Subject: Entry-level robot vacuum for our own brand

Hello,

We sell household goods under our own brand through discount shops, and have them made under contract. We want a round robot vacuum cleaner of the simple bump-and-go kind for small flats with hard floors. It should sweep, suck and wipe in one pass. When it runs into a wall or a chair leg, it has to find its own way out. No app and no map. We will tell buyers to block off stairs.

We plan 200,000 a year, at no more than 10 euros each ex works, battery included.

The body may be up to 320 mm across, bristles not counted. It must pass under furniture with a 75 mm gap and weigh less than 1 kg. It should gather dirt from at least 30 mm beyond each side, travel at 0.15 m/s or more and hold 50 g of dust. It should run for 2.4 hours on a charge and recharge within ten hours from the 5 V, 1 A adapter that we already stock, which has a 3.5 x 1.35 mm barrel plug, centre plus.

One touch must start and stop it with everything closed. The dust comes out from above, without tools and without turning the machine over. The owner must be able to change the battery with an ordinary screwdriver. No screws should show from above in use.

It has to pass EN 60335-2-2, and the battery IEC 62133-2. Hair, cords and toys will jam it, and nothing may overheat when they do.

The maker is an injection moulder with a hand assembly line. Please allow no more than two side slides in any mould, and nothing that has to be adjusted on the line.

Regards,
Product management

# The design

**What the brief comes down to**

- Energy: I budget 1.2 A at 3.7 V, about 4.5 W. Over 2.4 h that is 10.8 Wh.
- Weight: I plan for 830 g, or 8.1 N on the floor.
- Push: I estimate 0.6 N for rolling and wiping, and 0.85 N with a damp cloth. Both are still to be tested.
- Cost: 10 euros with a battery leaves little for sensors or a second drive, so the escape from obstacles should be mechanical.

**Decisions**

1. **One motor drives and steers.** Two driven wheels with a motor each would need a second gear train, a bumper switch and reversing drivers. Instead, both wheels are locked to one axle in a turret that turns freely about an upright spindle. When the body is stopped, the wheels resist, and the spindle's torque swings the turret until they find a free way. The motor stays on the base, so no wire crosses the swivel. This should be the largest saving toward the price.

2. **The ratio lies between speed and push.** The 130 size motor gives 0.5 mN m at 5,950 rpm. On 28 mm tyres, 0.15 m/s is 102 rpm, so the ratio may be 58 at most. A push of 0.85 N needs 11.9 mN m at the axle, so at 70% efficiency it must be at least 34. Three spur stages of 49 to 15 teeth and an 18 to 14 bevel pair give 44.8. That yields 0.5 x 44.8 x 0.70 = 15.7 mN m, or 1.1 N, at 0.19 m/s.

3. **The turret must swing easily.** Its acetal neck runs in the base and in the gearbox plate, over a span of 16 mm. I estimate that 24 mN m on the spindle swings it, against 33 mN m at which both tyres would spin; the stalled motor gives 59 mN m. The wheels sweep a radius of about 32 mm in a well of 35 mm.

4. **The front stack sets the height.** Upward from the floor come wheels to 28 mm, the gearbox from 38.5 to 51, the board at 53.5, the button at 63.3 and the lid at 67. In plan, the turret's well, the bin and the fan follow each other, with the battery beside the centre line. They fit a 290 mm body.

5. **Each side brush has its own motor.** Driven by a belt from the travel motor, two brushes at 0.5 mN m each would triple its load. A worm and a spur pair give 40 to 1, so 149 rpm. The motor lies flat: the case ends at 35.9 mm, and its corner passes under the battery bay at 39.4 mm. The two units are identical; reversed leads make the left one sweep inward too.

6. **The fan lies flat behind the bin.** On edge, its scroll would be 72 mm high over a floor at 10 mm, which breaks the 75 mm limit. Air rises from the slot through the bin's chimney, passes the felt filter, goes down a grille into the 56 mm impeller and leaves through the base. I expect 2.5 l/s. The chimney narrows from 630 to 445 mm2, so air climbs at 4 to 5.6 m/s.

7. **The bin lifts out from above.** A drawer would cut through the skirt. Two spring catches hold the bin against its foam gaskets, and two grips stand over finger hollows. The lid hides bin, battery door and its one screw. A loose key in the lid passes a finger's push to the button.

8. **The cloth floats.** Fixed to the base, a thick cloth would lift the rear wheels. A spring of 0.1 N/mm, compressed by 5 mm, presses the mop plate with 0.5 N; its weight adds about 0.25 N.

9. **Two cells in parallel.** They give 3.7 V x 3 Ah = 11.1 Wh. In series they would need more than the adapter's 5 V; in parallel a plain linear charger at 0.5 A does.

10. **A jam is found by current.** Each motor has a shunt. At 3.7 V the controller stops everything if the drive draws over 0.44 A for 3 s, a brush 0.35 A for 0.5 s or the fan 0.89 A for 2 s. Swinging the turret takes 24 / (34.9 x 0.77) = 0.9 mN m at the motor, an estimated 0.32 A, so it should not trip the drive. The pack's thermistor stops charging outside 0 to 45 °C.

**How the pieces are made**

- Shell, base, lid, door, cases, fan, bin, drive wheels: moulded ABS, with main housing walls of 1.8 mm. At this volume steel moulds pay.
- Turret, rear wheels and most gears: moulded acetal. Bevel pinion and worm wheel: nylon, so that unlike plastics rub.
- Brush hubs and bin cover: moulded polypropylene, which bends at the snaps.
- Turret, brush gear and bin take two slides each. The catches of base, mop plate and brush hubs are formed through windows whose sides shut at 3 degrees.
- Axle: cold-headed steel with an upset collar. Spindle: cut wire, knurled.
- Cloth, filter, gaskets, scraper and button lens: die-cut. Mop spring: coiled stainless wire.
- Bought: four 130 motors, pack, switches, charging socket, connectors, pins, tufts, hook-and-loop tape and screws. The board is made to our layout.

**Plugs that fit only where they do no harm**

Seven keyed plugs meet the board. The four motors share a two-pole plug with one pin-out, so a mix-up among them does no damage. The charging socket has three poles, the main switch four, and the pack a larger series. Long leads lie in forks on the base.

**Assembly, from the base up**

1. Put the turret in from below and snap on its collar.
2. Set gearbox plate, motor and gears on the well. Put the spindle in from below, press its gear on against an anvil, then close the hood.
3. Lay in the axle with its wheels and screw on the turret cap. Every pressed part has a stop, so nothing is adjusted.
4. Fit brush units, fan, rear wheels, main switch, charging socket, board and button. Plug in the leads.
5. Plug in the pack's lead, lower the shell and drive six screws from below.
6. Add pack, scraper, mop and brushes, then bin, door and lid.

For service, brushes and cloth pull off by hand, and the pack unplugs under its door.

**Check against the brief**

- Width 320 mm: met, 290.
- Gap of 75 mm: met, 68 high.
- Under 1 kg: 830 g estimated, to be weighed.
- 30 mm beyond each side: the bristles reach 105 + 75 − 145 = 35 mm; how well they gather dirt there is to be tested.
- 0.15 m/s: 0.19 at 3.7 V by calculation; on a nearly empty pack with a damp cloth, to be tested.
- 50 g of dust: to be tested. About 0.2 litres lie under the filter, but only half that height is below the chimney's mouth. If dust falls back, the chimney must be taller.
- 2.4 hours: to be tested. At 1.2 A it is 2.5 h; with all motors at rated load, 1.38 A, only 2.2 h. If that is confirmed, the pack must hold 3.4 Ah.
- Recharge in ten hours: 3 Ah at 0.5 A is 6 h plus the tail; to be tested.
- Adapter plug (3.5 x 1.35 mm, centre plus), one-touch start and stop (with the main switch left on; the switch needs 0.25 mm, and the key has 0.75 mm of room below it), emptying from above (the bin lifts out by its grips), battery change (one cross-head screw) and hidden screws (the lid covers the only one on top): met.
- Escape from obstacles, both standards and jams: to be tested.
- Two slides and no adjusting: met.
- 10 euros: not costed; parts, moulds and labour must be priced before release. One drive motor, one motor size, repeated gears and identical brush units serve it.

**Weak spots**

- Nothing senses a drop, so stairs must be blocked.
- The scraper hangs 0.4 mm off the floor. Where it touches, I estimate 0.2 to 0.5 N of drag, which with a damp cloth can exceed the rated push and slow the robot: at 1.35 N to 0.18 m/s at 3.7 V, and to less than 0.15 m/s below about 3.2 V. The scraper must be made shorter or softer.
- The bin's catches let go at an estimated 8 N. Without lid and bin the robot weighs less than that, so a hand may have to steady it as the bin comes out. Shorter barbs should bring the pull below that weight; this is still open.
- The rear wheels have no springs, and the bearings are greased plastic without seals.
- Slight sink marks may show on the deck, under the lid, and on the clear bin.

design.py (build123d, millimetres) builds the pieces and their assembly, and ends with product, the parts list, where each made piece names the folder of its shop programs. Its other words: bodies: what moves as one, the first standing still; joins: how the copies of a body hold; joints: a tree, each at 0 in the pose drawn; holds_by: the pair that keeps a setting, or hand, or load; lifted: off the floor for this move; flexible: thin and springy; stops: copies that meet at the end of a range; couples: gears, screws, belts and cables; followers: pushed along until they touch; rolls: how it runs on the floor; springs: their two ends; cables: drawn only; order: each copy with the way it comes from, and how far; show: about six seconds of the product at work; along: threaded on before the wire is fixed; beside: lies by the product; limbs: a latch, tab or flap that bends as part of its piece; yearly: how many are made in a year; spec: the ratings, loads, sizes and flows of such a product; drives: what moves each axis; tools: tool points with their payload. Part 1 of 3:

FILE: design.py
"""Bump-and-go robot vacuum. The front is -y."""
import math

from build123d import *

WALL, THIN = 1.8, 1.5  # housings, inner mouldings
DRAFT, FINE, SHUT = 1, 0.7, 3  # degrees: walls; ribs, bosses and bores; faces on which the mould's halves shut
COVE, THIN_COVE = WALL / 2, THIN / 2  # radii of inside corners
PILOT, CLEAR, BOSS_D, SCREW_HEAD = 2, 2.9, 5.8, 2.16  # for 2.6 tapping screws
RUN, SLIP = 0.2, 0.1  # play of a running hole, and of one that only locates
TIGHT, GRIP = 0.1, 0.02  # interference on a tuft, and on a steel shaft before its knurl is raised
LEAD = 0.3  # chamfer at the mouth of a bore

# Shell
RADIUS, TOP, SKIRT_Z, DECK_Z, RECESS_R = 145, 67, 20, 62, 125.4
LEDGE_Z, SHELF_Z, LEDGE_W, WELL_Z, WELL_DRAFT = 60, 57, 3.6, 22, 1.5
FAN_Y = 80
WELL_SIDE = [(69.5, -9.1, 11.5), (41, -4, 40), (58, 21.8, 16.6)]  # arcs of an outline: x, y, radius
WELL_BULGE, SHELF_BULGE = (0, FAN_Y, -65.5), (0, FAN_Y, -38.2)
SHELF_CORNERS = [(56.5, 37, 10.6), (21.5, 44.6, 3)]
GRILLE_R, GRILLE_HALF, GRILLE_SLOTS, GRILLE_PITCH, GRILLE_RIB = (44, 54), (33.8, 36.7), 10, 7.8, 1.8
GRILLE_SEAT_R, GRILLE_SEAT_HALF, GRILLE_SEAT_Z = (36, 56.3), (34, 41), 56.8
WEEP_AT = (-1.6, 38)
SCOOP_AT, SCOOP_AXES = (76, 18, 66), (25.3, 16.3)
NOTCH_FLOOR, NOTCH_MOUTH = (22, 14.5, 126.2, 59.5), (35.2, 20.5, 127.2, TOP)  # width, length, y, z
LID_SLOT_R, FRONT_SLOT_W, REAR_SLOT_X, REAR_SLOT_W = (121.7, 125.2), 15.6, 41, 10.3
LID_CATCH_Z, DOOR_CATCH_Z, BARB = 59, 50.5, 0.45  # edges under the deck, and how far a catch reaches under one
SEAM_W, SEAM_DEEP, BLEND = 6, 0.7, 0.7
BAY_AT, BAY_L, BAY_W, BAY_Z, DOOR_Z, DOOR_LAP = (-42.9, -45.5), 80, 39, 40.9, 60.5, 1.8
BAY_SLOTS, BAY_SLOT_PITCH, BAY_SLOT_W, BAY_SLOT_X, BAY_WINDOW_Y, BAY_COVE = 6, 9.5, 4, -6.5, 13.5, 0.5
DOOR_SCREW_X, DOOR_EAR, DOOR_TAB_W, DOOR_TAB_Z, DOOR_GAP_X, DOOR_GAP_L = 45, (52.3, 10), 14, 48.6, 4.3, 72.6
DOOR_CLEAR, NUT_FLATS, NUT_T = 2.7, 5, 2  # M2.5 screw, and its nut under the deck
BUTTON_Y, BUTTON_SIZE, BUTTON_RIM, BUTTON_RIM_Z, BUTTON_TOP = -91, (26, 24.4, 3.5), 2.4, 62.6, 63.3
BUTTON_PLAY, BUTTON_FLANGE_Z, BUTTON_STOP, BUTTON_LEG = 0.4, (58.5, 59.6), 0.6, (THIN, 4)
LENS_SIZE, LENS_T, LAMP_X = (20, 18.5, 0.8), 1, 6.5
POST_R, POST_ANGLES, POST_Z = 116, (-63, 15, 48), 50  # shell screws, mirrored
PLENUM = [(0, 0, 58.2), (38, -37.5, 6), (0, 4, 22), (-38, -37.5, 6)]  # about the fan's axis
SHELL_GATES = (-20.6, 14.4)  # y of two tabs under the well's wall

# Base
BASE_Z, BASE_R, BASE_FLAT_R, BASE_KNEE_Z, BASE_TOP = 8, 141.6, 134, 14, 23
FLOOR_Z = BASE_Z + WALL
PAD_Z, PAD_Y, LIP_Z, BASE_GATE_Y = 6.4, 58.5, 4.8, 47
PAD_RIB_X, PAD_RIB_Y = 49, 29
SLOT_SIDE, COLLAR_SIDE = [(36.2, -5.5, 3.5), (31.5, -3.2, 5.5)], [(37.5, -5.5, 7), (33, -3.2, 9.3)]
SLOT_NOTCH_X, MOUND_Z, COLLAR_Z = 19.5, 12.4, 15.5
SCRAPER_Y, SCRAPER_SIZE, SCRAPER_TOP, SCRAPER_RIB = 10, (72, 10, 1), 10.4, 4.5
VENT_Y, VENTS, VENT_PITCH = 120, 9, 8  # exhaust
SWITCH_AT, SWITCH_CUT = (-104, 0, 13), (13, 19.2)  # 21 x 15 rocker
JACK_ANGLE, JACK_Z, JACK_R, JACK_PANEL = 188, 29.5, 141.1, 2.1  # 3.5 x 1.35 barrel socket, M8
JACK_TAGS = {"centre pin": 0, "sleeve": -2.6, "switch": 2.6}  # y of its solder tags
REAR_X, REAR_Y, REAR_D, REAR_W, REAR_PIN, REAR_JAW = 84, 57, 24, 11, (3, 26), 7
JAW_X, JAW_W, JAW_TIP, JAW_WINDOW = REAR_PIN[1] / 2 - 2.1, 3.4, -3.6, REAR_JAW + 2.5  # heights from the rear axle

# Mop: the cloth, low-profile hook-and-loop tape, and a plate that floats under the base
CLOTH_SIZE, CLOTH_T, TAPE_SIZE, TAPE_T, TAPE_Y = (134, 80, 3), 2, (120, 20, 1), 0.9, 27
MOP_Z = CLOTH_T + 2 * TAPE_T
MOP_TOP, MOP_DROP = MOP_Z + 1.4, 1.5
MOP_LEG_X, MOP_LEG_L, MOP_LEG_W, MOP_LEG_T, MOP_BARB, MOP_SLEEVE_Z = 55, 13.4, 12, 1.2, 0.7, 14.5
SPRING_D, SPRING_WIRE, SPRING_COILS, SPRING_FREE, SPRING_L = 6.5, 0.4, 10, 19, 14

# Turret and its gearbox
TURRET_Y, TURRET_WELL_R, ROOF_Z = -95, 35.3, 30
WHEEL_D, WHEEL_W, WHEEL_X, RIM_D = 28, 10, 24, 24
AXLE_Z, AXLE_D, AXLE_L, AXLE_COLLAR, AXLE_SEAT = WHEEL_D / 2, 2.5, 56, (4.2, 1), (3, 8)  # collar and seat: diameter, length
TURRET_SIZE, TURRET_TOP, TURRET_BOTTOM, TURRET_SCREW_Y, TURRET_SCREW_Z = (34, 37, 8), 26, 4.5, 14.3, 11.2
NECK_D, NECK_Z, NECK_GROOVE_D, WASHER_T, COLLAR_T, COLLAR_PLAY = 8, 35.1, 6.2, 1.2, 1.5, 0.3
JOURNAL_D, JOURNAL_Z, STUB_D = 6, (38.2, 43.2), 4  # the neck's upper bearing; the spindle gear's stub in the hood
SHAFT_D, SPINDLE_Z, SPINDLE_L, PIN_L = 2, 19.4, 29.6, 16
MODULE, BACKLASH, PRESSURE = 0.5, 0.1, math.radians(20)
PINION_TEETH, WHEEL_TEETH, GEAR_W, GEAR_STEP = 15, 49, 2.5, 2.9
BEVEL_MODULE, BEVEL_TEETH, BEVEL_HEELS = 0.7, (14, 18), (6.8, 6.4)
BEVEL_TOES = [0.7 * BEVEL_MODULE * mate / 2 for mate in reversed(BEVEL_TEETH)]  # from the cones' apex
STAGE = MODULE * (PINION_TEETH + WHEEL_TEETH) / 2
GEARBOX_ANGLE, GEARBOX_Z, GEARBOX_CEILING, GEAR_Z, GEARBOX_R = 40, 38.5, 49.5, 40.7, 14.9
SPINDLE_GEAR_Z, PIN_Z, GEAR_SEAT_D = GEAR_Z + 2 * GEAR_STEP, GEARBOX_CEILING + 0.7 - PIN_L, 4
GEARBOX_SCREWS, GEARBOX_EAR_Z = [(-18.5, 0), (24, -18.5), (24, 18.5)], 42

# Size 130 motor
MOTOR_D, MOTOR_FLATS, MOTOR_L, MOTOR_CAP, MOTOR_TAB, MOTOR_TAB_X = 20.1, 15.1, 25, 5, 3, 6.6
MOTOR_BOSS, MOTOR_SHAFT_L, GEAR_START = (6.1, 1.6), 9, 2  # GEAR_START: where a pinion or worm begins on the shaft

# Side brushes
BRUSH_X, BRUSH_Y, BRUSH_R, BRUSH_WELL_R, BRUSH_WELL_Z = 105, -47, 75, 19, 16
CASE_ANGLES, BRUSH_TURNS = (230, -50), (-2.5, 2.5)  # left, right; turns in teeth of the brush gear
CASE_Z = BRUSH_WELL_Z + WALL
WORM_Z = CASE_Z + THIN + MOTOR_FLATS / 2
CASE_TOP = 2 * WORM_Z - CASE_Z
WORM_D, WORM_L, WORM_TEETH, WORM_WHEEL_W, WORM_PINION_TEETH, BRUSH_TEETH = 5, 9, 20, 3, 16, 32
WORM_X, WORM_Y = MODULE * (WORM_PINION_TEETH + BRUSH_TEETH) / 2, (WORM_D + MODULE * WORM_TEETH) / 2
CASE_MOTOR_X, CASE_SCREWS, CASE_EAR_T = 19.5, [(0, 15.6), (30, -10.2)], 2
CASE = [(0, 0, 11), (43.6, -1.8, 2.6), (43.6, 16.8, 2.6), (18.2, 16.8, 2.6)]
POST_D, POST_SQUARE, POST_TIP_Z, POST_GROOVE_Z, HUB_TOP, BRUSH_GEAR_Z = 7, 4, 3.2, (4.7, 5, 5.7), 14.5, 20
HUB_D, HUB_Z, HUB_WAIST_Z, HUB_BARB, FINGER_W, FINGER_Z = 26, 2.6, 8.2, 0.6, 2.4, HUB_TOP - 2
TUFTS, TUFT_D, TUFT_Z, TUFT_TILT, TUFT_ROOT, TUFT_FAN = 4, 3, 9.3, 15, (7, 14.5), 13  # TUFT_Z: where its line meets the hub's axis

# Fan
FAN_Z, FAN_COVER_Z, FAN_EYE_D, FAN_OUTLET_Y = 36.5, 46.5, 26, 37
VOLUTE = [(0, 0, 30.5), (2.6, 0, 33), (2.6, 2.6, 35.5), (36.1, 39, 2), (20.5, 39, 2), (15.5, 30, -2.8)]
FAN_SCREWS = [(-33.5, 7.5), (-19, -29.8), (40.6, -7)]
IMPELLER_D, IMPELLER_Z, VANES, VANE_H = 56, 38.6, 9, 6
FOAM_T, SQUEEZE = 3, 1  # soft self-adhesive foam, 4 kPa when squeezed by a third

# Board
BOARD_Z, BOARD_T, BOARD_SIDE = 53.5, 1.2, [(30, -17, 2), (36, -5, 2), (36, 19.5, 2)]  # about the swivel's axis
BOARD_SCREWS, BOARD_HOLE = [(-22, 9), (18, -14)], 2.7
BOARD_TOP = BOARD_Z + BOARD_T
SOCKETS = {"pack": (20, 14.8, 0), "switch": (-31.5, 18, 90), "charge": (-31.5, 7, 90), "right brush": (-31.5, -2, 90),
           "drive": (31.5, 16, -90), "fan": (31.5, 8.5, -90), "left brush": (31.5, 1, -90)}  # x, y between poles 1 and 2, which take the wires; turn
MOTOR_LEADS = ["right brush", "drive", "fan", "left brush"]  # only these, which have one pin-out, share a plug
POLES = {**dict.fromkeys(MOTOR_LEADS, 2), "charge": 3, "switch": 4}  # JST PH; the pack's lead has a JST EH
PH_PITCH, EH_PITCH, PLUG_AXIS, PLUG_REACH = 2, 2.5, 2.4, 8.3
TACT_H, TACT_LEGS, TACT_TRAVEL, TACT_D = 5, (6.5, 4.5), 0.25, 3.5

WIRE_D, WIRE_BEND = 1.2, 4
PACK_LOOP_X, PACK_LOOP_Y, PACK_LOOP_Z, PACK_SLACK, PACK_TWIST_X = -8.6, (-58, -30.5), 55, [(20, -35), (8, -48)], 3
SWITCH_WAY = [(-46, -69), (-46, -28), (-80, -28), (-89, -17)]
CHARGE_WAY = [(-51, -69), (-51, -33), (-82, -33)]
FAN_WAY = [(61, -76), (61, -32), (80, -32), (90, -20), (90, 25.5), (63, 45), (63, 84), (32, 84)]
FORKS = [(-48.5, -58, 0, 3), (-48.5, -42, 0, 3), (-68, -30.5, 90, 3), (61, -64, 0, 2), (61, -44, 0, 2), (90, -10, 0, 2), (90, 8, 0, 2)]  # x, y, turn, prongs
FORK_PITCH = 5

# Lid, bin and pack
LID_WALL, LID_TAB_Z, KEY_Y, BEZEL_R, KEY_R, KEY_SEAT_Z, KEY_FLANGE_Z, KEY_FOOT_Z, KEY_PLAY = 1.6, 57.3, -80, 30, 23, 64.6, 65.7, 62.55, 1.25
KEY_FLAT, BEZEL_TAB_W, BEZEL_TAB_Z = 0.7, 4, 62.9  # they keep the gates' scars off the fits
BIN_Z, BIN_WALL, BIN_PLAY, BIN_TRAY_Z, BIN_RIM_Z = COLLAR_Z + 2.1, 1.2, 0.5, 59, 63.8
NOZZLE_Z, CHIMNEY_Z, CHIMNEY_DRAFT = 10.1, 36, 2.5
BIN_CATCH, BIN_CATCH_Z, BIN_CATCH_W, BIN_CATCH_TIP_Z = (15.8, 10.5), 41.5, 10, 18.2  # the side wall's angle and the place along it; root; width
BIN_BARB = [(-0.2, 0.5), (0.65, -0.2), (1, -0.8)]  # out and up from the well's lower edge, before the spring is bent
BIN_GUIDE_X, BIN_GRIP, BIN_GRIP_X = 50, (16, 18, 3), 77
COVER_BARB_X, COVER_BARB_Z, COVER_BARB_W = 40, 62.4, 8
FILTER_Z, FILTER_FRAME_T, FILTER_T, FILTER_BARS, FILTER_PITCH, FILTER_TAB_Y, FILTER_TAB_L = 55, 3, 1, 6, 22, 8, 18
BIN_FEET, BIN_RIBS = [(58, PAD_RIB_Y), (66, -10)], [(77.6, -5, 0), (22, -18, 90), (44, 27.5, -50)]
PACK_AT, PACK_SIZE, PACK_ROOM, PLUG_AT = (-47.8, -45.8), (68, 37, 19), 71, (-8.1, -45.5)
LID_LIES, BIN_LIES, DOOR_LIES = (0, 340), (0, 335), (0, 255)


# Outlines and the features that most mouldings are built from

def both_sides(side, *middle):
    """The arcs of one side, those on the centre line, and the mirrored side."""
    return [*side, *middle, *[(-x, y, r) for x, y, r in reversed(side)]]


def mirrored(x, y):
    return [(x, y), (-x, y)]


def polar(r, angle):
    return r * math.cos(math.radians(angle)), r * math.sin(math.radians(angle))


def outline(arcs, grow=0):
    """The face inside a belt that runs anticlockwise round arcs (x, y, radius); a negative radius is a hollow."""
    rounds = [(Vector(x, y), r + grow) for x, y, r in arcs]
    pairs = list(zip(rounds, rounds[1:] + rounds[:1]))
    normals = [math.degrees(math.atan2((b - a).Y, (b - a).X) - math.acos((p - q) / (b - a).length)) for (a, p), (b, q) in pairs]
    edges = []
    for ((a, p), (b, q)), arrive, leave in zip(pairs, normals, normals[1:] + normals[:1]):
        sweep = (leave - arrive) % 360 - 360 * (q < 0)
        arc = [b + Vector(polar(q, arrive + sweep * t)) for t in (0, 0.5, 1)]
        edges += [Edge.make_line(a + Vector(polar(p, arrive)), arc[0]), Edge.make_three_point_arc(*arc)]
    return Face(Wire(edges))


def rounded(w, l, r, grow=0):
    x, y = w / 2 - r, l / 2 - r
    return outline(both_sides([(x, -y, r), (x, y, r)]), grow) if r else Face.make_rect(w + 2 * grow, l + 2 * grow)


def hexagon(flats):
    return Face(Wire.make_polygon([polar(flats / math.sqrt(3), 60 * k) for k in range(6)]))


def at_height(shapes, z):
    return shapes.filter_by_position(Axis.Z, z - 0.01, z + 0.01)


def prism(face, z0, z1, draft=DRAFT, mode=Mode.ADD, corner=0):
    """Extrudes a face from z0 to z1, at each current location; it narrows toward z1 by the draft, and corner rounds its edge there."""
    solid = Solid.extrude(Pos(0, 0, z0) * face, (0, 0, z1 - z0))
    if draft:
        solid = solid.draft([f for f in solid.faces() if abs(f.normal_at().Z) < 0.5], Plane((0, 0, z0), z_dir=(0, 0, z1 - z0)), draft)
    add(solid.fillet(corner, at_height(solid.edges(), z1)) if corner else solid, mode=mode)


def pocket(face, z0, z1, draft=DRAFT, corner=0):
    prism(face, z0, z1, draft, Mode.SUBTRACT, corner)


def boss(d, z0, z1, draft=DRAFT, mode=Mode.ADD, corner=0):
    prism(Face(Wire.make_circle(d / 2)), z0, z1, draft, mode, corner)


def hole(d, z0, z1, draft=0, corner=0):
    boss(d, z0, z1, draft, Mode.SUBTRACT, corner)


def blend(z, radius):
    """Rounds the edges that the last feature has left at height z."""
    fillet(at_height(edges(Select.LAST), z), radius)


def pilot(mouth, end):
    """A cored hole for a tapping screw, with a lead-in."""
    way = math.copysign(1, end - mouth)
    turned((0, mouth), (PILOT / 2 + 0.25, mouth), (PILOT / 2 + 0.03, mouth + 0.4 * way), (PILOT / 2 + 0.03 - lean(abs(end - mouth), 0.6), end), (0, end), mode=Mode.SUBTRACT)


def bore(d, mouth, end, lead=LEAD, draft=0):
    """A hole for a shaft, with a lead-in; it narrows toward its end by the draft."""
    way = math.copysign(1, end - mouth)
    turned((0, mouth), (d / 2 + lead, mouth), (d / 2, mouth + lead * way), (d / 2 - lean(abs(end - mouth) - lead, draft), end), (0, end), mode=Mode.SUBTRACT)


def turned(*points, mode=Mode.ADD):
    """Revolves a profile of (radius, z) or (radius, z, fillet) about z, at each current location."""
    with BuildSketch(Plane.XZ, mode=Mode.PRIVATE) as profile:
        Polygon(*[p[:2] for p in points], align=None)
        for r, z, corner in (p for p in points if len(p) == 3):
            fillet(profile.vertices().sort_by_distance((r, z, 0))[0], corner)
    add(Solid.revolve(profile.sketch.face(), 360, Axis.Z), mode=mode)


def extruded(width, *points):
    """Extrudes a profile of (x, z) evenly along y, at each current location."""
    add(Solid.extrude(Face(Wire.make_polygon([(x, -width / 2, z) for x, z in points])), (0, width, 0)))


def tapered(width, root, tip, *points):
    """A catch, or the steel beside it: a profile of (x, z) whose width along y narrows from z = root toward z = tip by the shut-off's angle."""
    with BuildPart(mode=Mode.PRIVATE) as arm:
        extruded(2 * width, *points)
        prism(rounded(4 * max(abs(x) for x, _ in points), width, 0), root, tip, SHUT, Mode.INTERSECT)
    return arm.part


def lean(height, draft=DRAFT):
    return height * math.tan(math.radians(draft))


def sector(radii, halves, corner=0):
    """A piece of a ring in front of the fan's axis; halves: its half angle at each radius."""
    (x0, y0), (x1, y1) = (polar(r, half - 90) for r, half in zip(radii, halves))
    with BuildSketch(mode=Mode.PRIVATE) as piece:
        with BuildLine():
            ThreePointArc((-x1, y1), (0, -radii[1]), (x1, y1))
            Line((x1, y1), (x0, y0))
            ThreePointArc((x0, y0), (0, -radii[0]), (-x0, y0))
            Line((-x0, y0), (-x1, y1))
        make_face()
        if corner:
            fillet(piece.vertices(), corner)
    return Pos(0, FAN_Y) * piece.sketch.face()


def ring_piece(angle, width, *points):
    """A profile of (radius, z), revolved over a width about an angle."""
    sweep = math.degrees(width / points[0][0])
    return Rot(0, 0, angle - sweep / 2) * Solid.revolve(Face(Wire.make_polygon([(r, 0, z) for r, z in points])), sweep, Axis.Z)


def motor_outline(grow=0):
    with BuildSketch(mode=Mode.PRIVATE) as can:
        Circle(MOTOR_D / 2 + grow)
        Rectangle(2 * MOTOR_D, MOTOR_FLATS + 2 * grow, mode=Mode.INTERSECT)
    return can.sketch.face()


def motor_cup(z):
    """A sleeve under a floor at z. It holds a motor by its flats; the floor centres the motor's boss."""
    prism(motor_outline(THIN + 0.2), z, z - 12, FINE)
    blend(z, THIN_COVE)
    pocket(motor_outline(0.15), z - 12, z, FINE, THIN_COVE)
    hole(MOTOR_BOSS[0] + 0.1, z, z + THIN)


def gear_outline(teeth, module=MODULE, cone=0):
    """Involute teeth, one on +x. With a pitch cone's angle: the section of a bevel gear in the plane of its pitch circle."""
    pitch = module * teeth / 2 / math.cos(cone)
    base, root, tip = pitch * math.cos(PRESSURE), pitch - 1.25 * module, pitch + module
    involute = lambda angle: math.tan(angle) - angle

    def point(r, side, tooth):
        half = (math.pi * module - BACKLASH) / 4 / pitch + involute(PRESSURE) - involute(math.acos(min(base / r, 1)))
        if cone:
            slant = module * teeth / 2 / math.sin(cone)
            r = slant * math.cos(cone) * math.tan(cone + math.atan((r - pitch) / slant))
        return polar(r, 360 * tooth / teeth + side * math.degrees(half) / math.cos(cone))

    start, edges = max(base, root), []
    for k in range(teeth):
        for side in (-1, 1):
            edges.append(Edge.make_three_point_arc(*[point(r, side, k) for r in (start, 0.6 * start + 0.4 * tip, tip)]))
            if start > root:
                edges.append(Edge.make_line(point(root, side, k), point(start, side, k)))
        edges += [Edge.make_line(point(tip, -1, k), point(tip, 1, k)), Edge.make_line(point(root, 1, k), point(root, -1, k + 1))]
    face = Face(Wire(edges))
    return face if face.normal_at().Z > 0 else -face


WELL, SHELF = both_sides(WELL_SIDE, WELL_BULGE), both_sides(WELL_SIDE + SHELF_CORNERS, SHELF_BULGE)
SLOT, COLLAR = both_sides(SLOT_SIDE), both_sides(COLLAR_SIDE)
POSTS = [place for angle in POST_ANGLES for place in mirrored(*polar(POST_R, angle))]
ALONG_X, UPSIDE_DOWN = Rot(0, 90, 0), Rot(180, 0, 0)
TURRET_AT, FAN_AT, BAY, KEY_AT = Pos(0, TURRET_Y), Pos(0, FAN_Y), Pos(*BAY_AT), Pos(0, KEY_Y)
GEARBOX_AT = TURRET_AT * Rot(0, 0, GEARBOX_ANGLE)
DRIVE_AT = Pos(3 * STAGE, 0) * Rot(0, 0, 90)
CASES = [Pos(*place) * Rot(0, 0, angle) for place, angle in zip(mirrored(BRUSH_X, BRUSH_Y), CASE_ANGLES)]
JACK_AT = Rot(0, 0, JACK_ANGLE) * Pos(JACK_R, 0, JACK_Z) * Rot(0, 90, 0)
REAR_TAB_ANGLE = math.degrees(math.acos(REAR_SLOT_X / (LID_SLOT_R[1] - 1)))
LID_TABS = {"front": (-90, FRONT_SLOT_W - 2), "left": (REAR_TAB_ANGLE, REAR_SLOT_W - 2), "right": (180 - REAR_TAB_ANGLE, REAR_SLOT_W - 2)}  # angle, width
BIN_CATCHES = [Pos(side * WELL_SIDE[1][0], WELL_SIDE[1][1]) * Rot(0, 0, 90 - side * (90 - BIN_CATCH[0])) * Pos(WELL_SIDE[1][2], side * BIN_CATCH[1]) for side in (1, -1)]
BIN_RIM = lean(COVER_BARB_Z - BIN_TRAY_Z, WELL_DRAFT) - BIN_PLAY  # from the shelf's outline
COVER_BARBS = [Pos(*place) * Rot(0, 0, 90 * side) * Pos(r + BIN_RIM, 0) for (_, y, r), side in ((WELL_SIDE[0], -1), (SHELF_CORNERS[0], 1)) for place in mirrored(COVER_BARB_X, y)]
BIN_GRIPS, FILTER_TABS = mirrored(BIN_GRIP_X, SCOOP_AT[1]), mirrored(FILTER_PITCH * (FILTER_BARS - 1) / 2, FILTER_TAB_Y)
BUTTON_LEGS = mirrored((BUTTON_SIZE[0] - THIN) / 2, 0)
MOP_AT, MOP_LEGS = Pos(0, PAD_Y), [Rot(0, 0, turn) * Pos(MOP_LEG_X, 0) for turn in (0, 180)]
JAWS = [Pos(*wheel, REAR_D / 2) * Pos(*pair) * Rot(0, 0, 90) for wheel in mirrored(REAR_X, REAR_Y) for pair in mirrored(JAW_X, 0)]
TUFT_LINE = Pos(0, 0, TUFT_Z) * Rot(0, 90 + TUFT_TILT, 0)
SOCKET_AT = {name: Pos(x, y) * Rot(0, 0, turn) for name, (x, y, turn) in SOCKETS.items()}


# Housing

def bay_room():
    with BuildPart(mode=Mode.PRIVATE) as room:
        with Locations(BAY):
            prism(rounded(BAY_L, BAY_W, 2), DOOR_Z, BAY_Z, SHUT, corner=BAY_COVE)
    return room.part


def door_outline(grow):
    with BuildSketch(mode=Mode.PRIVATE) as door:
        add(rounded(BAY_L, BAY_W, 2, DOOR_LAP + grow))
        SlotOverall(2 * (DOOR_EAR[0] + grow), DOOR_EAR[1] + 2 * grow)
        with Locations((-BAY_L / 2 - DOOR_LAP - grow, 0)):
            Rectangle(BAY_L, BAY_W, align=(Align.MAX, Align.CENTER), mode=Mode.SUBTRACT)
    return door.sketch.face()


def scoop(grow, mode):
    with BuildSketch(Plane.XZ, mode=Mode.PRIVATE) as half:
        Ellipse(SCOOP_AXES[0] + grow, SCOOP_AXES[1] + grow)
        split(bisect_by=Plane.ZX)
    with Locations(*[(side * SCOOP_AT[0], *SCOOP_AT[1:]) for side in (1, -1)]):
        add(Solid.revolve(half.sketch.face(), 360, Axis.X), mode=mode)


def notch(grow, mode):
    loft([Pos(0, y, z - grow) * rounded(w, l, 3, 0.7 * grow) for w, l, y, z in (NOTCH_FLOOR, NOTCH_MOUTH)], ruled=True, mode=mode)


def jack_arch():
    with BuildPart(mode=Mode.PRIVATE) as arch:
        with BuildSketch(Plane(JACK_AT)):
            Circle(5.7)
            Polygon((0, -5.7), (10, -5.7 - lean(10, SHUT)), (10, 5.7 + lean(10, SHUT)), (0, 5.7), align=None)
        extrude(amount=5)
    return arch.part


def plenum(roof):
    """The wall that leads the air from the grille to the fan's eye, blended into a roof at this height"""
    with BuildPart(mode=Mode.PRIVATE) as wall:
        prism(outline(PLENUM, 1.5), DECK_Z - WALL, FAN_COVER_Z + THIN + FOAM_T - SQUEEZE, FINE)
        pocket(outline(PLENUM, 0.2), FAN_COVER_Z, DECK_Z - WALL, FINE)
    add(FAN_AT * wall.part)
    blend(roof, COVE / 2)


def make_shell():
    top_r, under = RADIUS - lean(TOP - SKIRT_Z), DECK_Z - WALL
    with BuildPart() as shell:
        turned((RADIUS, SKIRT_Z), (top_r, TOP, 2.8), (0, TOP), (0, under), (RECESS_R + 1.5, under, 1), (RECESS_R + 2.3, TOP - WALL, 0.5),
               (top_r - WALL, TOP - WALL, 1), (RADIUS - WALL, SKIRT_Z))
        # walls round all that is sunk into the deck; the blends at their roots are small, to keep sink marks slight
        with Locations(BAY):
            prism(rounded(BAY_L, BAY_W, 2, DOOR_LAP + 0.6), under, DOOR_Z - THIN, 0)
            prism(rounded(BAY_L, BAY_W, 2, THIN), DOOR_Z - THIN, BAY_Z - THIN, SHUT, corner=BAY_COVE + THIN)
            blend(DOOR_Z - THIN, COVE / 2)
            with Locations((-BAY_L / 2 - 2, 0)):
                prism(rounded(2.8, DOOR_TAB_W + 3, 0), under, DOOR_CATCH_Z, FINE)
            with Locations((DOOR_SCREW_X + 1.5, 0)):
                prism(rounded(14, DOOR_EAR[1] + 2, 5), under, DOOR_Z - THIN, 0)
            with Locations((DOOR_SCREW_X, 0)):
                boss(8.6, under, DOOR_Z - THIN - NUT_T)
        prism(outline(SHELF, LEDGE_W + WALL), under, LEDGE_Z - WALL, 0)
        with BuildPart(mode=Mode.PRIVATE) as hollows:
            scoop(WALL, Mode.ADD)
            split(bisect_by=Plane.XY.offset(DECK_Z), keep=Keep.BOTTOM)
        add(hollows.part)
        with Locations(*POSTS):
            boss(BOSS_D + 0.3, under, POST_Z)
            pilot(POST_Z, under)
        fillet(at_height(shell.faces().filter_by(Axis.Z), under).sort_by(SortBy.AREA)[-1].inner_wires().edges(), COVE / 2)
        prism(outline(SHELF, WALL), LEDGE_Z - WALL, SHELF_Z - WALL, 0)
        blend(LEDGE_Z - WALL, COVE / 2)
        plenum(under)
        with BuildPart(mode=Mode.PRIVATE) as well:
            boss(2 * RADIUS, LEDGE_Z - WALL, SHELF_Z - WALL, 0)
            plenum(SHELF_Z - WALL)
            prism(outline(WELL, WALL - 0.1), SHELF_Z - WALL, WELL_Z, WELL_DRAFT)
            blend(SHELF_Z - WALL, COVE / 2)
            prism(outline(SHELF, WALL), SHELF_Z - WALL, WELL_Z, 0, Mode.INTERSECT)
        add(well.part)
        notch(WALL, Mode.ADD)
        fillet(shell.edges(Select.NEW), COVE / 2)
        # lid recess, bin well and finger hollows
        turned((0, DECK_Z), (RECESS_R, DECK_Z), (RECESS_R + 0.7, TOP), (0, TOP), mode=Mode.SUBTRACT)
        pocket(outline(SHELF, LEDGE_W), DECK_Z, LEDGE_Z, 0)
        pocket(outline(SHELF), LEDGE_Z, SHELF_Z, 0)
        pocket(outline(WELL), SHELF_Z, WELL_Z - 1, WELL_DRAFT)
        scoop(0, Mode.SUBTRACT)
        notch(0, Mode.SUBTRACT)
        for z in (TOP, DECK_Z):
            flat = shell.faces().filter_by(Axis.Z).filter_by_position(Axis.Z, z - 0.01, z + 0.01).sort_by(SortBy.AREA)[-1]
            fillet(flat.inner_wires().sort_by(SortBy.LENGTH)[-1].edges(), BLEND)
        # grille, in the seat of the bin's outlet gasket
        with BuildSketch(Plane.XY.offset(SHELF_Z)):
            add(sector(GRILLE_SEAT_R, GRILLE_SEAT_HALF))
            add(outline(SHELF), mode=Mode.INTERSECT)
        extrude(amount=GRILLE_SEAT_Z - SHELF_Z, mode=Mode.SUBTRACT)
        with BuildSketch(Plane.XY.offset(SHELF_Z)):
            add(sector(GRILLE_R, GRILLE_HALF))
            with Locations(FAN_AT), PolarLocations(sum(GRILLE_R) / 2, GRILLE_SLOTS - 1, -90 - GRILLE_PITCH * (GRILLE_SLOTS / 2 - 1), GRILLE_PITCH * (GRILLE_SLOTS - 1)):
                Rectangle(14, GRILLE_RIB, mode=Mode.SUBTRACT)
            with Locations(WEEP_AT):
                SlotOverall(2.8, 1.6)
        extrude(amount=-WALL, mode=Mode.SUBTRACT)
        # battery bay: vent slots, the door's slot, windows for the lead
        add(bay_room(), mode=Mode.SUBTRACT)
        with Locations(BAY):
            pocket(door_outline(0), DECK_Z, DOOR_Z, 0)
            with Locations((DOOR_GAP_X, BAY_W / 2 + DOOR_LAP)):  # blunts the feather edges between the door's seat and the bin's ledge
                pocket(rounded(DOOR_GAP_L, 3, 0), DECK_Z, DOOR_Z, 0)
            with Locations((BAY_SLOT_X, 7)), GridLocations(BAY_SLOT_PITCH, 0, BAY_SLOTS, 1):
                pocket(rounded(BAY_SLOT_W + 0.3, BAY_W - 10.4, 0), BAY_Z - WALL, DOOR_Z - THIN, FINE)
            with Locations((-BAY_L / 2 - 0.2, 0)):
                pocket(rounded(3.4, DOOR_TAB_W + 0.3, 0), BAY_Z - WALL, DOOR_Z, FINE)
            with Locations(*[(BAY_L / 2 - 3.5, side * BAY_WINDOW_Y) for side in (1, -1)]):
                pocket(rounded(11, 8, 0), BAY_Z - WALL, DOOR_Z - THIN, FINE)
            with Locations((DOOR_SCREW_X, 0)):
                hole(DOOR_CLEAR, DOOR_Z, DOOR_Z - THIN)
                pocket(hexagon(NUT_FLATS + RUN), DOOR_Z - THIN, DOOR_Z - THIN - NUT_T, 0)
        # button frame and the lid's three slots
        with Locations((0, BUTTON_Y)):
            prism(rounded(*BUTTON_SIZE, BUTTON_RIM), DECK_Z, BUTTON_RIM_Z, 10)
            pocket(rounded(*BUTTON_SIZE, BUTTON_PLAY), BUTTON_RIM_Z, under, 0)
        inner, outer = LID_SLOT_R[1] - 0.2, LID_SLOT_R[1] + 1.2
        for angle, width in LID_TABS.values():  # the edges that the lid's barbs catch under
            add(ring_piece(angle, width + 0.6, (inner, under), (inner, LID_CATCH_Z), (outer, LID_CATCH_Z), (outer, under)))
        with BuildSketch(Plane.XY.offset(DECK_Z)):
            with Locations(*mirrored(REAR_SLOT_X, RECESS_R), (0, -RECESS_R)):
                Rectangle(REAR_SLOT_W, 40)
            with Locations((0, -RECESS_R)):
                Rectangle(FRONT_SLOT_W, 40)
            Circle(LID_SLOT_R[1], mode=Mode.INTERSECT)
            Circle(LID_SLOT_R[0], mode=Mode.SUBTRACT)
        extrude(amount=LID_CATCH_Z - DECK_Z, mode=Mode.SUBTRACT)
        # the seam on each side, and the arch over the charging socket
        with Locations(*[Rot(0, 0, angle) * Pos(RADIUS - SEAM_DEEP + 2, 0, SKIRT_Z) * Rot(0, -DRAFT, 0) for angle in (0, 180)]):
            pocket(rounded(4, SEAM_W, 0.6), -1, TOP - SKIRT_Z + 1, -FINE)
        add(jack_arch(), mode=Mode.SUBTRACT)
        with Locations(*[(0, y) for y in SHELL_GATES]):
            prism(rounded(8, 1.4, 0), WELL_Z, SKIRT_Z)
    return shell.part


def jaw_windows(foot):
    """The room between each pair of jaws, from a height up through the hood; the steel in it forms the barbs' upper side."""
    half = REAR_PIN[0] / 2 + 0.03
    window = tapered(JAW_W, JAW_WINDOW, JAW_TIP, (-half, foot), (half, foot), (half, JAW_WINDOW), (-half, JAW_WINDOW))
    return [place * window for place in JAWS]


def make_base():
    roof, axle = ROOF_Z + WALL, REAR_D / 2
    top_r = BASE_R + lean(BASE_TOP - BASE_KNEE_Z)
    jaw = tapered(JAW_W, JAW_WINDOW, JAW_TIP, (1.53, REAR_JAW + 0.1), (1.53, -0.7), (1.15, -1.05), (1.15, -1.9), (1.6, JAW_TIP), (2.5, JAW_TIP), (2.7, REAR_JAW + 0.1))
    with BuildPart() as base:
        turned((0, BASE_Z), (BASE_FLAT_R, BASE_Z, 4), (BASE_R, BASE_KNEE_Z, 2.5), (top_r, BASE_TOP), (top_r - WALL, BASE_TOP),
               (BASE_R - WALL, BASE_KNEE_Z + 0.9, COVE), (BASE_FLAT_R - 0.6, FLOOR_Z, 4 - WALL), (0, FLOOR_Z))
        # pad over the mop, with the pocket of its spring and the sleeves of its legs
        with Locations(MOP_AT):
            prism(rounded(*CLOTH_SIZE, 1.5), BASE_Z, PAD_Z, 20)
            blend(BASE_Z, COVE)
            pocket(rounded(*CLOTH_SIZE, 0.2), FLOOR_Z, PAD_Z + WALL, 20, COVE)
            boss(SPRING_D + 4, PAD_Z + WALL, MOP_TOP + SPRING_L + THIN)
            blend(PAD_Z + WALL, COVE)
            bore(SPRING_D + 1, PAD_Z, MOP_TOP + SPRING_L, 0.5, DRAFT)
            with Locations(*MOP_LEGS), Locations((-1.25, 0)):
                prism(rounded(3, MOP_LEG_W + 0.4, 0, THIN), PAD_Z + WALL, MOP_SLEEVE_Z)
                blend(PAD_Z + WALL, COVE)
                pocket(rounded(3, MOP_LEG_W + 0.4, 0), PAD_Z, MOP_SLEEVE_Z, FINE)
        with Locations((0, BASE_GATE_Y)):
            boss(4.6, PAD_Z, LIP_Z, 5)
        with Locations((0, PAD_RIB_Y)):
            prism(rounded(CLOTH_SIZE[0], 1.2, 0), PAD_Z + WALL, FLOOR_Z, 0)
        with Locations(*mirrored(PAD_RIB_X, PAD_RIB_Y - 7)):
            prism(rounded(1.2, 36, 0), PAD_Z + WALL, FLOOR_Z + 0.8, 0)
        # throat: a mound, a collar that seats the bin's gasket, and a lip near the floor
        prism(outline(COLLAR, 7.3), FLOOR_Z, MOUND_Z, 20)
        blend(FLOOR_Z, COVE)
        pocket(outline(COLLAR, 6.1), BASE_Z, MOUND_Z - WALL, 20, COVE)
        prism(outline(COLLAR, 1.9), MOUND_Z, COLLAR_Z, 3)
        blend(MOUND_Z, COVE / 2)
        loft([Pos(0, 0, FLOOR_Z - 1) * outline(SLOT, WALL), Pos(0, 0, MOUND_Z - WALL) * outline(SLOT, WALL + 0.8)], ruled=True)
        blend(MOUND_Z - WALL, COVE / 2)
        prism(outline(SLOT, WALL), FLOOR_Z - 1, LIP_Z)
        loft([Pos(0, 0, FLOOR_Z) * outline(SLOT), Pos(0, 0, COLLAR_Z) * outline(COLLAR)], ruled=True, mode=Mode.SUBTRACT)
        pocket(outline(SLOT), FLOOR_Z, LIP_Z, -DRAFT)
        with Locations(*mirrored(SLOT_NOTCH_X, SLOT_SIDE[0][1] + 2.15)):
            pocket(rounded(11, 12.7, 0), FLOOR_Z, LIP_Z, -DRAFT)
            pocket(rounded(11, 12.7, 0), FLOOR_Z, COLLAR_Z, -DRAFT)
        with Locations((0, SCRAPER_Y)):
            prism(rounded(SCRAPER_SIZE[0] + 3, SCRAPER_RIB, 0), MOUND_Z - WALL, SCRAPER_TOP - 3)
            pocket(rounded(SCRAPER_SIZE[0] + 0.4, SCRAPER_SIZE[2], 0), SCRAPER_TOP - 3, SCRAPER_TOP, 0)
        # turret well: the swivel's lower bush, a ring that centres the gearbox, bosses for gearbox and board
        with Locations(TURRET_AT):
            boss(2 * (TURRET_WELL_R + WALL), FLOOR_Z, roof, corner=COVE + WALL)
            blend(FLOOR_Z, COVE)
            hole(2 * TURRET_WELL_R, BASE_Z, ROOF_Z, DRAFT, COVE)
            boss(NECK_D + 4.4, ROOF_Z, TURRET_TOP + WASHER_T)
            blend(ROOF_Z, COVE)
            boss(NECK_D + 4.4, roof, NECK_Z - COLLAR_PLAY)
            blend(roof, COVE)
            turned((8.5, roof), (10.1, roof), (9.9, GEARBOX_Z), (9, GEARBOX_Z), (8.6, GEARBOX_Z - 0.4))
            blend(roof, COVE)
            bore(NECK_D + RUN + 0.1, TURRET_TOP + WASHER_T, NECK_Z, draft=FINE)
        with Locations(GEARBOX_AT), Locations(*GEARBOX_SCREWS):
            boss(BOSS_D + 0.2, roof, GEARBOX_Z, FINE)
            blend(roof, COVE / 2)
            pilot(GEARBOX_Z, roof - 0.6)
        with Locations(TURRET_AT), Locations(*BOARD_SCREWS):
            boss(BOSS_D + 0.2, roof, BOARD_Z, FINE)
            blend(roof, COVE)
            pilot(BOARD_Z, BOARD_Z - 8)
            hole(3.2, ROOF_Z, BOARD_Z - 9.2, FINE)
        # brush wells, posts of the brush cases, hollow of the main switch
        with Locations(*CASES):
            boss(2 * (BRUSH_WELL_R + WALL), FLOOR_Z, CASE_Z, 10, corner=COVE + WALL)
            blend(FLOOR_Z, COVE)
            with Locations(*CASE_SCREWS):
                boss(BOSS_D + 0.3, FLOOR_Z, WORM_Z - CASE_EAR_T, FINE)
            hole(2 * BRUSH_WELL_R + 0.6, BASE_Z, BRUSH_WELL_Z, 10, COVE)
            hole(POST_D + 3.4, BRUSH_WELL_Z, CASE_Z)
            for place, z in zip(CASE_SCREWS, (CASE_Z - 0.9, FLOOR_Z)):
                with Locations(place):
                    pilot(WORM_Z - CASE_EAR_T, z)
        with Locations(SWITCH_AT[:2]):
            prism(rounded(*SWITCH_CUT, 1, 3.5 + WALL), FLOOR_Z, SWITCH_AT[2] + WALL, 5, corner=COVE + WALL)
            blend(FLOOR_Z, COVE)
            pocket(rounded(*SWITCH_CUT, 1, 3.6), BASE_Z, SWITCH_AT[2], 5, COVE)
            pocket(rounded(SWITCH_CUT[0], SWITCH_CUT[1] + 0.2, 0), SWITCH_AT[2], SWITCH_AT[2] + WALL, 0)
        # rear wheel hoods; each axle bears in two notches and snaps between two pairs of jaws
        with Locations(*mirrored(REAR_X, REAR_Y)):
            turned((0, BASE_Z), (0, BASE_Z - 1), (16, BASE_Z - 1), (18.5, BASE_Z))
            prism(rounded(REAR_W + 2, REAR_D + 3, 1.4, WALL), FLOOR_Z, REAR_D + 1.5 + WALL, corner=COVE + WALL)
            blend(FLOOR_Z, COVE)
            prism(rounded(REAR_PIN[1] + 1, 7.8, 0, THIN), FLOOR_Z, axle + REAR_JAW + THIN)
            pocket(rounded(REAR_W + 2.2, REAR_D + 3.2, 1.4), BASE_Z - 1, REAR_D + 1.5, corner=COVE)
            with Locations(*mirrored(JAW_X, 0)):
                pocket(rounded(5.2, 7.8, 0), BASE_Z - 1, axle + REAR_JAW)
        for x in (REAR_X, -REAR_X):
            with BuildSketch(Plane.YZ.offset(x)):
                with Locations((REAR_Y, axle)):
                    Circle(REAR_PIN[0] / 2 + 0.02)
                    Polygon((-REAR_PIN[0] / 2 - 0.02, 0), (-1.8, -5), (1.8, -5), (REAR_PIN[0] / 2 + 0.02, 0), align=None)
            extrude(amount=REAR_PIN[1] / 2 - 3, both=True, mode=Mode.SUBTRACT)
        with Locations(*JAWS), PolarLocations(0, 2):
            add(jaw)
        add(jaw_windows(REAR_JAW), mode=Mode.SUBTRACT)
        # hollow posts for shell and fan, ribs under the two upright motors
        with Locations(*POSTS):
            boss(10.2, FLOOR_Z, POST_Z + 1)
            blend(FLOOR_Z, COVE)
            hole(BOSS_D + 0.8, POST_Z + 1, POST_Z, 15)  # centres the shell's boss
            hole(7.2, BASE_Z, POST_Z - 2, DRAFT)
            hole(CLEAR, POST_Z - 2, POST_Z)
        with Locations(FAN_AT), Locations(*FAN_SCREWS):
            boss(8, PAD_Z + WALL, FAN_Z)
            blend(PAD_Z + WALL, COVE)
            hole(5, PAD_Z, FAN_Z - 7.5, DRAFT)
            pilot(FAN_Z, FAN_Z - 7.5)
        for place, floor, z in ((FAN_AT * Rot(0, 0, 90), PAD_Z + WALL, FAN_Z), (GEARBOX_AT * DRIVE_AT, FLOOR_Z, GEARBOX_Z)):
            with Locations(place), Locations((0, 5.2), (0, -5.2)):
                prism(rounded(8, 1.4, 0), floor, z - MOTOR_L)
        # wire forks, exhaust slots, and the tab that holds the charging socket by its flats
        for x, y, turn, prongs in FORKS:
            with Locations(Pos(x, y) * Rot(0, 0, turn)), GridLocations(FORK_PITCH, 0, prongs, 1):
                prism(rounded(1.5, 4, 0), FLOOR_Z, FLOOR_Z + 6)
        with Locations((0, VENT_Y)), GridLocations(VENT_PITCH, 0, VENTS, 1):
            pocket(rounded(3, 16, 1.4), BASE_Z, FLOOR_Z, 0)
        with Locations(Rot(0, 0, JACK_ANGLE) * Pos(JACK_R - JACK_PANEL / 2, 0)):
            prism(rounded(JACK_PANEL + 0.2, 16, 0), BASE_KNEE_Z + 0.1, JACK_Z + 6.5, FINE)
        with BuildSketch(Plane(JACK_AT)):
            Circle(4.1)
            Rectangle(8, 20, align=(Align.MAX, Align.CENTER))
            Polygon((5, -3.66), (5, 3.66), (-8, 3.8), (-8, -3.8), align=None, mode=Mode.INTERSECT)
        extrude(amount=3, both=True, mode=Mode.SUBTRACT)
    return base.part


def make_lid():
    """Three tabs, slit free of the rim, spring under the deck. Each holds 7 N or more and lets go over a 45 degree ramp."""
    edge, under, crest = RECESS_R - 0.3, TOP - LID_WALL, LID_SLOT_R[1] + BARB
    with BuildPart() as lid:
        turned((0, TOP), (edge - 0.2, TOP, 2), (edge, DECK_Z), (edge - LID_WALL, DECK_Z), (edge - LID_WALL - 0.2, under, 0.5), (0, under))
        for angle, width in LID_TABS.values():
            add(ring_piece(angle, width + 2.4, (edge - 3, DECK_Z), (edge + 1, DECK_Z), (edge + 1, under), (edge - 3, under)), mode=Mode.SUBTRACT)
            add(ring_piece(angle, width, (edge - 0.3, under), (edge, LID_CATCH_Z + 0.1), (crest, LID_CATCH_Z - BARB), (edge - 0.2, LID_TAB_Z),
                           (edge - 0.8, LID_TAB_Z), (edge - 1.3, under)))
        with Locations(KEY_AT):
            boss(2 * (BEZEL_R + LID_WALL), under, KEY_SEAT_Z - 1.1, 0)
            hole(2 * BEZEL_R + RUN, TOP, KEY_SEAT_Z)
            hole(2 * KEY_R - 6, KEY_SEAT_Z, KEY_SEAT_Z - 1.1)
            with Locations((KEY_R + 3.2, 0)):  # takes the bezel's tab
                pocket(rounded(1.9, BEZEL_TAB_W + 0.8, 0), KEY_SEAT_Z, KEY_SEAT_Z - 1.1, 0)
        with Locations((0, BUTTON_Y)):  # only the key can touch the button
            pocket(rounded(*BUTTON_SIZE, 1), KEY_SEAT_Z, KEY_SEAT_Z - 1.1, 0)
    return lid.part


def make_lid_bezel():
    lip = KEY_FLANGE_Z + KEY_PLAY
    with BuildPart() as bezel:
        turned((BEZEL_R, KEY_SEAT_Z), (BEZEL_R, TOP), (BEZEL_R - 2, TOP + 1, 2), (KEY_R + 0.8, TOP + 1), (KEY_R + 0.25, TOP + 0.7),
               (KEY_R + 0.25, lip), (KEY_R + 2.6, lip), (KEY_R + 2.6, KEY_SEAT_Z))
        turned((KEY_R + 3.8, KEY_SEAT_Z), (BEZEL_R - 1.2, KEY_SEAT_Z), (BEZEL_R - 1.3, TOP - 0.6, 0.5), (KEY_R + 3.9, TOP - 0.6, 0.5), mode=Mode.SUBTRACT)  # cored against sink marks
        inner, outer, taper = KEY_R + 2.6, KEY_R + 3.8, lean(KEY_SEAT_Z - BEZEL_TAB_Z)  # a tab carries the gate through the lid, into the open
        add(ring_piece(0, BEZEL_TAB_W, (inner, KEY_SEAT_Z), (inner + taper, BEZEL_TAB_Z), (outer - taper, BEZEL_TAB_Z), (outer, KEY_SEAT_Z)))
    return bezel.part

def make_lid_key():
    """Rides on the button when the lid is on, with 0.5 to spare at both ends of the stroke; its ring meets the button however it is turned."""
    ring, under = KEY_Y - BUTTON_Y, KEY_FLANGE_Z + 0.1
    with BuildPart() as key:
        turned((0, under + THIN), (KEY_R, under + THIN, 0.5), (KEY_R, KEY_FLANGE_Z), (KEY_R + 2.3, KEY_FLANGE_Z), (KEY_R + 2.3, KEY_SEAT_Z),
               (KEY_R - THIN, KEY_SEAT_Z), (KEY_R - THIN, under), (ring + 0.6, under), (ring + 0.55, KEY_FOOT_Z), (ring - 0.55, KEY_FOOT_Z), (ring - 0.6, under), (0, under))
        split(bisect_by=Plane.YZ.offset(KEY_R + 2.3 - KEY_FLAT), keep=Keep.BOTTOM)  # the gate lies on this flat
    return key.part


def make_battery_door():
    """A hook at one end, the screw at the other; a rib keeps a pack of up to 70 off its connector, and a fin lifts the door."""
    end, hook = RUN - BAY_L / 2 - DOOR_LAP, DOOR_CATCH_Z - 0.15
    with BuildPart() as door:
        prism(door_outline(-RUN), DOOR_Z, DECK_Z, 0)
        add(tapered(DOOR_TAB_W - 1, DOOR_Z, DOOR_TAB_Z, (end, DOOR_Z), (end - 0.1, hook), (end - 0.75, hook), (end + 0.2, DOOR_TAB_Z), (end + 1.05, DOOR_TAB_Z), (end + 1.25, DOOR_Z)))
        with Locations((PACK_ROOM + (THIN - BAY_L) / 2, 0)):
            prism(rounded(THIN, DOOR_TAB_W, 0), DOOR_Z, DOOR_TAB_Z, FINE)
        with Locations((DOOR_SCREW_X, 0)):
            hole(DOOR_CLEAR, DOOR_Z, DECK_Z)
        with Locations((BAY_L / 4, 3)):
            prism(rounded(1.4, 20, 0.6), DECK_Z, TOP - LID_WALL - 0.3)
    return door.part


def make_button():
    """Two legs land on the board, over posts of the gearbox hood, after even the lowest switch has clicked."""
    (foot, flange), plunger, seat = BUTTON_FLANGE_Z, BOARD_TOP + TACT_H, BUTTON_TOP - LENS_T
    with BuildPart() as button:
        prism(rounded(*BUTTON_SIZE), flange, BUTTON_TOP, FINE)
        fillet(button.edges().group_by(Axis.Z)[-1], 0.7)
        prism(rounded(*BUTTON_SIZE, 1.3), flange, foot, 0)
        pocket(rounded(*BUTTON_SIZE, -THIN), foot, seat - 1.2, FINE)
        pocket(rounded(*LENS_SIZE, 0.1), BUTTON_TOP, seat, 0)
        with Locations(*mirrored(LAMP_X, 0)):  # the lamps shine through these
            pocket(rounded(4, 13, 1), seat, seat - 1.2, 0)
        boss(TACT_D + 2.4, seat - 1.2, plunger - 0.95, 0)
        hole(TACT_D - 2 * GRIP, plunger - 0.95, plunger)
        with Locations(*BUTTON_LEGS):
            prism(rounded(*BUTTON_LEG, 0), foot, BOARD_TOP + BUTTON_STOP)
    return button.part


def make_button_lens():
    with BuildPart() as lens:
        prism(rounded(*LENS_SIZE), 0, LENS_T, 0)
    return lens.part


def make_scraper():
    """A thin lip that skims the floor, and folds back where it meets it."""
    with BuildPart() as scraper:
        prism(rounded(*SCRAPER_SIZE[:2], 1), 0, SCRAPER_SIZE[2], 0)
    return scraper.part


def make_mop_cloth():
    with BuildPart() as cloth:
        prism(rounded(*CLOTH_SIZE), 0, CLOTH_T, 0)
    return cloth.part


def mop_legs(*points):
    leg = tapered(MOP_LEG_W, MOP_Z, MOP_TOP + MOP_LEG_L, *points)
    return [place * leg for place in MOP_LEGS]


def mop_windows():
    """The steel that forms the underside of the mop plate's barbs."""
    hook = MOP_SLEEVE_Z + MOP_DROP
    return mop_legs((0, hook), (-lean(hook - MOP_Z, FINE), MOP_Z), (2 * MOP_BARB + lean(hook - MOP_Z, SHUT), MOP_Z), (2 * MOP_BARB, hook))


def make_mop_plate():
    """Two legs slide in the base's sleeves and hang on their barbs when the robot is lifted. The spring (0.5 N) and
    the mop's weight (0.25 N) press the cloth on the floor, whatever its thickness; the wheels carry the robot."""
    hook, tip = MOP_SLEEVE_Z + MOP_DROP, MOP_TOP + MOP_LEG_L
    with BuildPart() as plate:
        prism(rounded(*CLOTH_SIZE), MOP_Z, MOP_TOP, 0)
        add(mop_legs((MOP_BARB, MOP_TOP), (MOP_BARB, hook + 0.4), (-0.3, tip), (0.2 - MOP_LEG_T, tip), (-MOP_LEG_T, MOP_TOP)))
        add(mop_windows(), mode=Mode.SUBTRACT)
        ring = SPRING_D / 2 - SPRING_WIRE - RUN  # centres the spring
        turned((ring, MOP_TOP), (ring - 0.05, MOP_TOP + 2), (ring - 0.4, MOP_TOP + 2.5), (ring - 1.1, MOP_TOP + 2.5), (ring - 1.2, MOP_TOP))
        with Locations((0, BASE_GATE_Y - PAD_Y)):
            hole(6.5, MOP_Z, MOP_TOP)
    return plate.part


def make_mop_spring():
    with BuildPart() as spring:
        boss(SPRING_D, 0, SPRING_L, 0)
        hole(SPRING_D - 2 * SPRING_WIRE, 0, SPRING_L)
    return spring.part


def make_rear_wheel():
    r, half, inner = REAR_D / 2, REAR_W / 2, (REAR_PIN[0] + RUN) / 2
    side = [(inner, half + 0.6 - LEAD), (inner + LEAD, half + 0.6), (inner + 1.6, half + 0.6), (inner + 1.8, 0.8), (r - 2.8, 0.8), (r - 2.6, half), (r - 1.4, half)]
    with BuildPart() as wheel:
        with BuildSketch(Plane.XZ) as profile:
            with BuildLine():
                Polyline(*[(x, -z) for x, z in reversed(side)], *side)
                ThreePointArc(side[-1], (r, 0), (side[-1][0], -half))
            make_face()
            fillet(profile.vertices().filter_by_position(Axis.Y, -1, 1), COVE)
        revolve(axis=Axis.Z)
    return wheel.part


# Bin: dirt rises through the chimney and falls out; the air leaves through the filter, under the cover and down the outlet

def bin_outline(z, inset=0):
    return outline(WELL, -BIN_PLAY - lean(BIN_TRAY_Z - z, WELL_DRAFT) - inset)


def make_bin():
    """Its chimney reaches down to the slot and narrows from 630 to 445 mm2, so that the air rises at 4 to 5.6 m/s and carries sand and crumbs."""
    floor, tray, edge = BIN_Z + BIN_WALL, BIN_TRAY_Z + BIN_WALL, -lean(SHELF_Z - WELL_Z, WELL_DRAFT)
    root, mouth, cove = BIN_CATCH_Z + 0.6, -SLIP - BIN_WALL, BIN_WALL / 2
    with BuildPart() as box:
        prism(bin_outline(BIN_TRAY_Z), BIN_TRAY_Z, BIN_Z, WELL_DRAFT, corner=cove + BIN_WALL)
        prism(outline(SHELF, LEDGE_W), BIN_TRAY_Z, COVER_BARB_Z, 0)
        fillet(at_height(box.faces().filter_by(Axis.Z), BIN_TRAY_Z)[0].inner_wires().edges(), cove)
        prism(outline(SHELF, BIN_RIM), COVER_BARB_Z, BIN_Z, WELL_DRAFT, Mode.INTERSECT)
        prism(outline(SHELF, BIN_RIM), COVER_BARB_Z, BIN_RIM_Z, 0)
        with Locations(*BIN_GRIPS):  # they stand over the finger hollows
            prism(rounded(*BIN_GRIP), COVER_BARB_Z, BIN_RIM_Z, 0)
        pocket(outline(SHELF, -BIN_PLAY - BIN_WALL), BIN_RIM_Z, tray, WELL_DRAFT, cove)
        pocket(bin_outline(BIN_RIM_Z, BIN_WALL), BIN_RIM_Z, floor, WELL_DRAFT)
        pocket(sector((GRILLE_R[0] - 0.5, GRILLE_R[1] + 0.3), GRILLE_HALF, 1.5), tray, BIN_TRAY_Z, 0)
        prism(outline(SLOT, -SLIP), NOZZLE_Z, BIN_Z, -FINE)
        blend(BIN_Z, cove)
        prism(outline(SLOT, -SLIP - lean(floor - NOZZLE_Z, CHIMNEY_DRAFT)), floor, CHIMNEY_Z, CHIMNEY_DRAFT)
        pocket(outline(SLOT, mouth), NOZZLE_Z, CHIMNEY_Z, CHIMNEY_DRAFT)
        with BuildPart(mode=Mode.PRIVATE) as ribs:  # the filter frame lies on these; the two blocks house the catches' niches
            with Locations(*[Pos(side * x, y) * Rot(0, 0, side * turn) for x, y, turn in BIN_RIBS for side in (1, -1)]):
                prism(rounded(4.5, 1.6, 0), floor, FILTER_Z, FINE)
            with Locations(*BIN_CATCHES), Locations((-2.7, 0)):
                prism(rounded(9.4, BIN_CATCH_W + 7.4, 2 * cove + BIN_WALL), floor, root + BIN_WALL)
            prism(bin_outline(BIN_TRAY_Z, 0.7), BIN_TRAY_Z, BIN_Z, WELL_DRAFT, Mode.INTERSECT)
        add(ribs.part)
        fillet(box.edges(Select.NEW).filter_by_position(Axis.Z, floor + cove, root) + at_height(box.edges(), floor), cove)
        with Locations(*[place for foot in BIN_FEET for place in mirrored(*foot)]):
            boss(2.4, BIN_Z, FLOOR_Z)
        with Locations(*COVER_BARBS):
            extruded(COVER_BARB_W, (-0.3, COVER_BARB_Z - 0.45), (SLIP + BARB, COVER_BARB_Z), (-0.3, BIN_RIM_Z))
        # two guides bear on the well's front edge, and take the forward push of the catches
        with Locations(*[Pos(*place) * Rot(0, 0, -90) for place in mirrored(BIN_GUIDE_X, WELL_SIDE[0][1] - WELL_SIDE[0][2])]):
            extruded(1.6, (edge + 0.12, WELL_Z + 28), (edge - 0.13, WELL_Z - 1), (edge - 0.8, floor), (edge - 1.1, floor), (edge - 0.3, WELL_Z + 28))
        # Each spring (2.4 N/mm) hangs in a niche, and sits bent by 0.4 with its 50 degree ramp under the well's edge. The two hold 5 N
        with Locations(*BIN_CATCHES):
            with Locations((-2.6, 0)):
                pocket(rounded(7.2, BIN_CATCH_W + 5, 2 * cove), BIN_Z, root, corner=cove)
            extruded(BIN_CATCH_W, (-1.15, root), *[(edge + out, WELL_Z + up) for out, up in BIN_BARB], (-1.4, BIN_CATCH_TIP_Z), (-2.3, BIN_CATCH_TIP_Z),
                     (-2.75, BIN_CATCH_Z), (-2.92, root - 0.18), (-3.35, root))
    return box.part


def cover_windows():
    with BuildPart(mode=Mode.PRIVATE) as windows:
        with Locations(*COVER_BARBS), Locations((SLIP + 1, 0)):
            prism(rounded(2, COVER_BARB_W + 4, 0), BIN_RIM_Z + BIN_WALL, COVER_BARB_Z - 0.25, 0)
    return windows.part


def make_bin_cover():
    """It lies on the bin's rim; the bin's barbs snap into four windows outside that face, and its grips pass through the skirt."""
    with BuildPart() as cover:
        prism(outline(SHELF, LEDGE_W - BIN_PLAY), BIN_RIM_Z, BIN_RIM_Z + BIN_WALL, 0)
        prism(outline(SHELF, BIN_RIM + SLIP + BIN_WALL), BIN_RIM_Z, LEDGE_Z + 0.3, FINE)
        pocket(outline(SHELF, BIN_RIM + SLIP), BIN_RIM_Z, LEDGE_Z + 0.3, -FINE)
        add(cover_windows(), mode=Mode.SUBTRACT)
        with Locations(*BIN_GRIPS):
            pocket(rounded(*BIN_GRIP[:2], 0, 0.5), LEDGE_Z, BIN_RIM_Z, 0)
    return cover.part


def make_filter_frame():
    """It is lifted out by two tabs, on which the cover holds it down."""
    top = FILTER_Z + FILTER_FRAME_T
    with BuildPart() as frame:
        with BuildSketch(Plane.XY.offset(FILTER_Z)):
            add(bin_outline(FILTER_Z, BIN_WALL + 0.1))
        extrude(amount=FILTER_FRAME_T)
        with BuildSketch(Plane.XY.offset(FILTER_Z)):
            add(bin_outline(FILTER_Z, BIN_WALL + 3))
            with GridLocations(FILTER_PITCH, 0, FILTER_BARS, 1):
                Rectangle(1.6, 100, mode=Mode.SUBTRACT)
        extrude(amount=FILTER_FRAME_T, mode=Mode.SUBTRACT)
        with Locations(*FILTER_TABS):
            prism(rounded(7, FILTER_TAB_L + 5, 2), top, top - BIN_WALL, 0)
            prism(rounded(1.6, FILTER_TAB_L, 0.7), top, BIN_RIM_Z)
    return frame.part


def make_filter():
    with BuildPart() as felt:
        prism(bin_outline(FILTER_Z + FILTER_FRAME_T, BIN_WALL), 0, FILTER_T, 0)
        with Locations(*FILTER_TABS):
            pocket(rounded(3.2, FILTER_TAB_L + 1, 1), 0, FILTER_T, 0)
    return felt.part


def foam_ring(outer, inner):
    with BuildPart() as ring:
        prism(outer, 0, FOAM_T, 0)
        pocket(inner, 0, FOAM_T, 0)
    return ring.part


def make_inlet_gasket():
    return foam_ring(outline(COLLAR, 2.5), outline(COLLAR, -0.6))


def make_outlet_gasket():
    return foam_ring(sector((GRILLE_R[0] - 3.7, GRILLE_R[1] + 3.5), (GRILLE_HALF[0] + 4.4, GRILLE_HALF[1] + 4.2), 4),
                     sector((GRILLE_R[0] - 0.5, GRILLE_R[1] + 0.3), GRILLE_HALF, 1.5))


# Fan

def make_fan_gasket():
    return foam_ring(outline(PLENUM, 3), outline(PLENUM, -1.6))
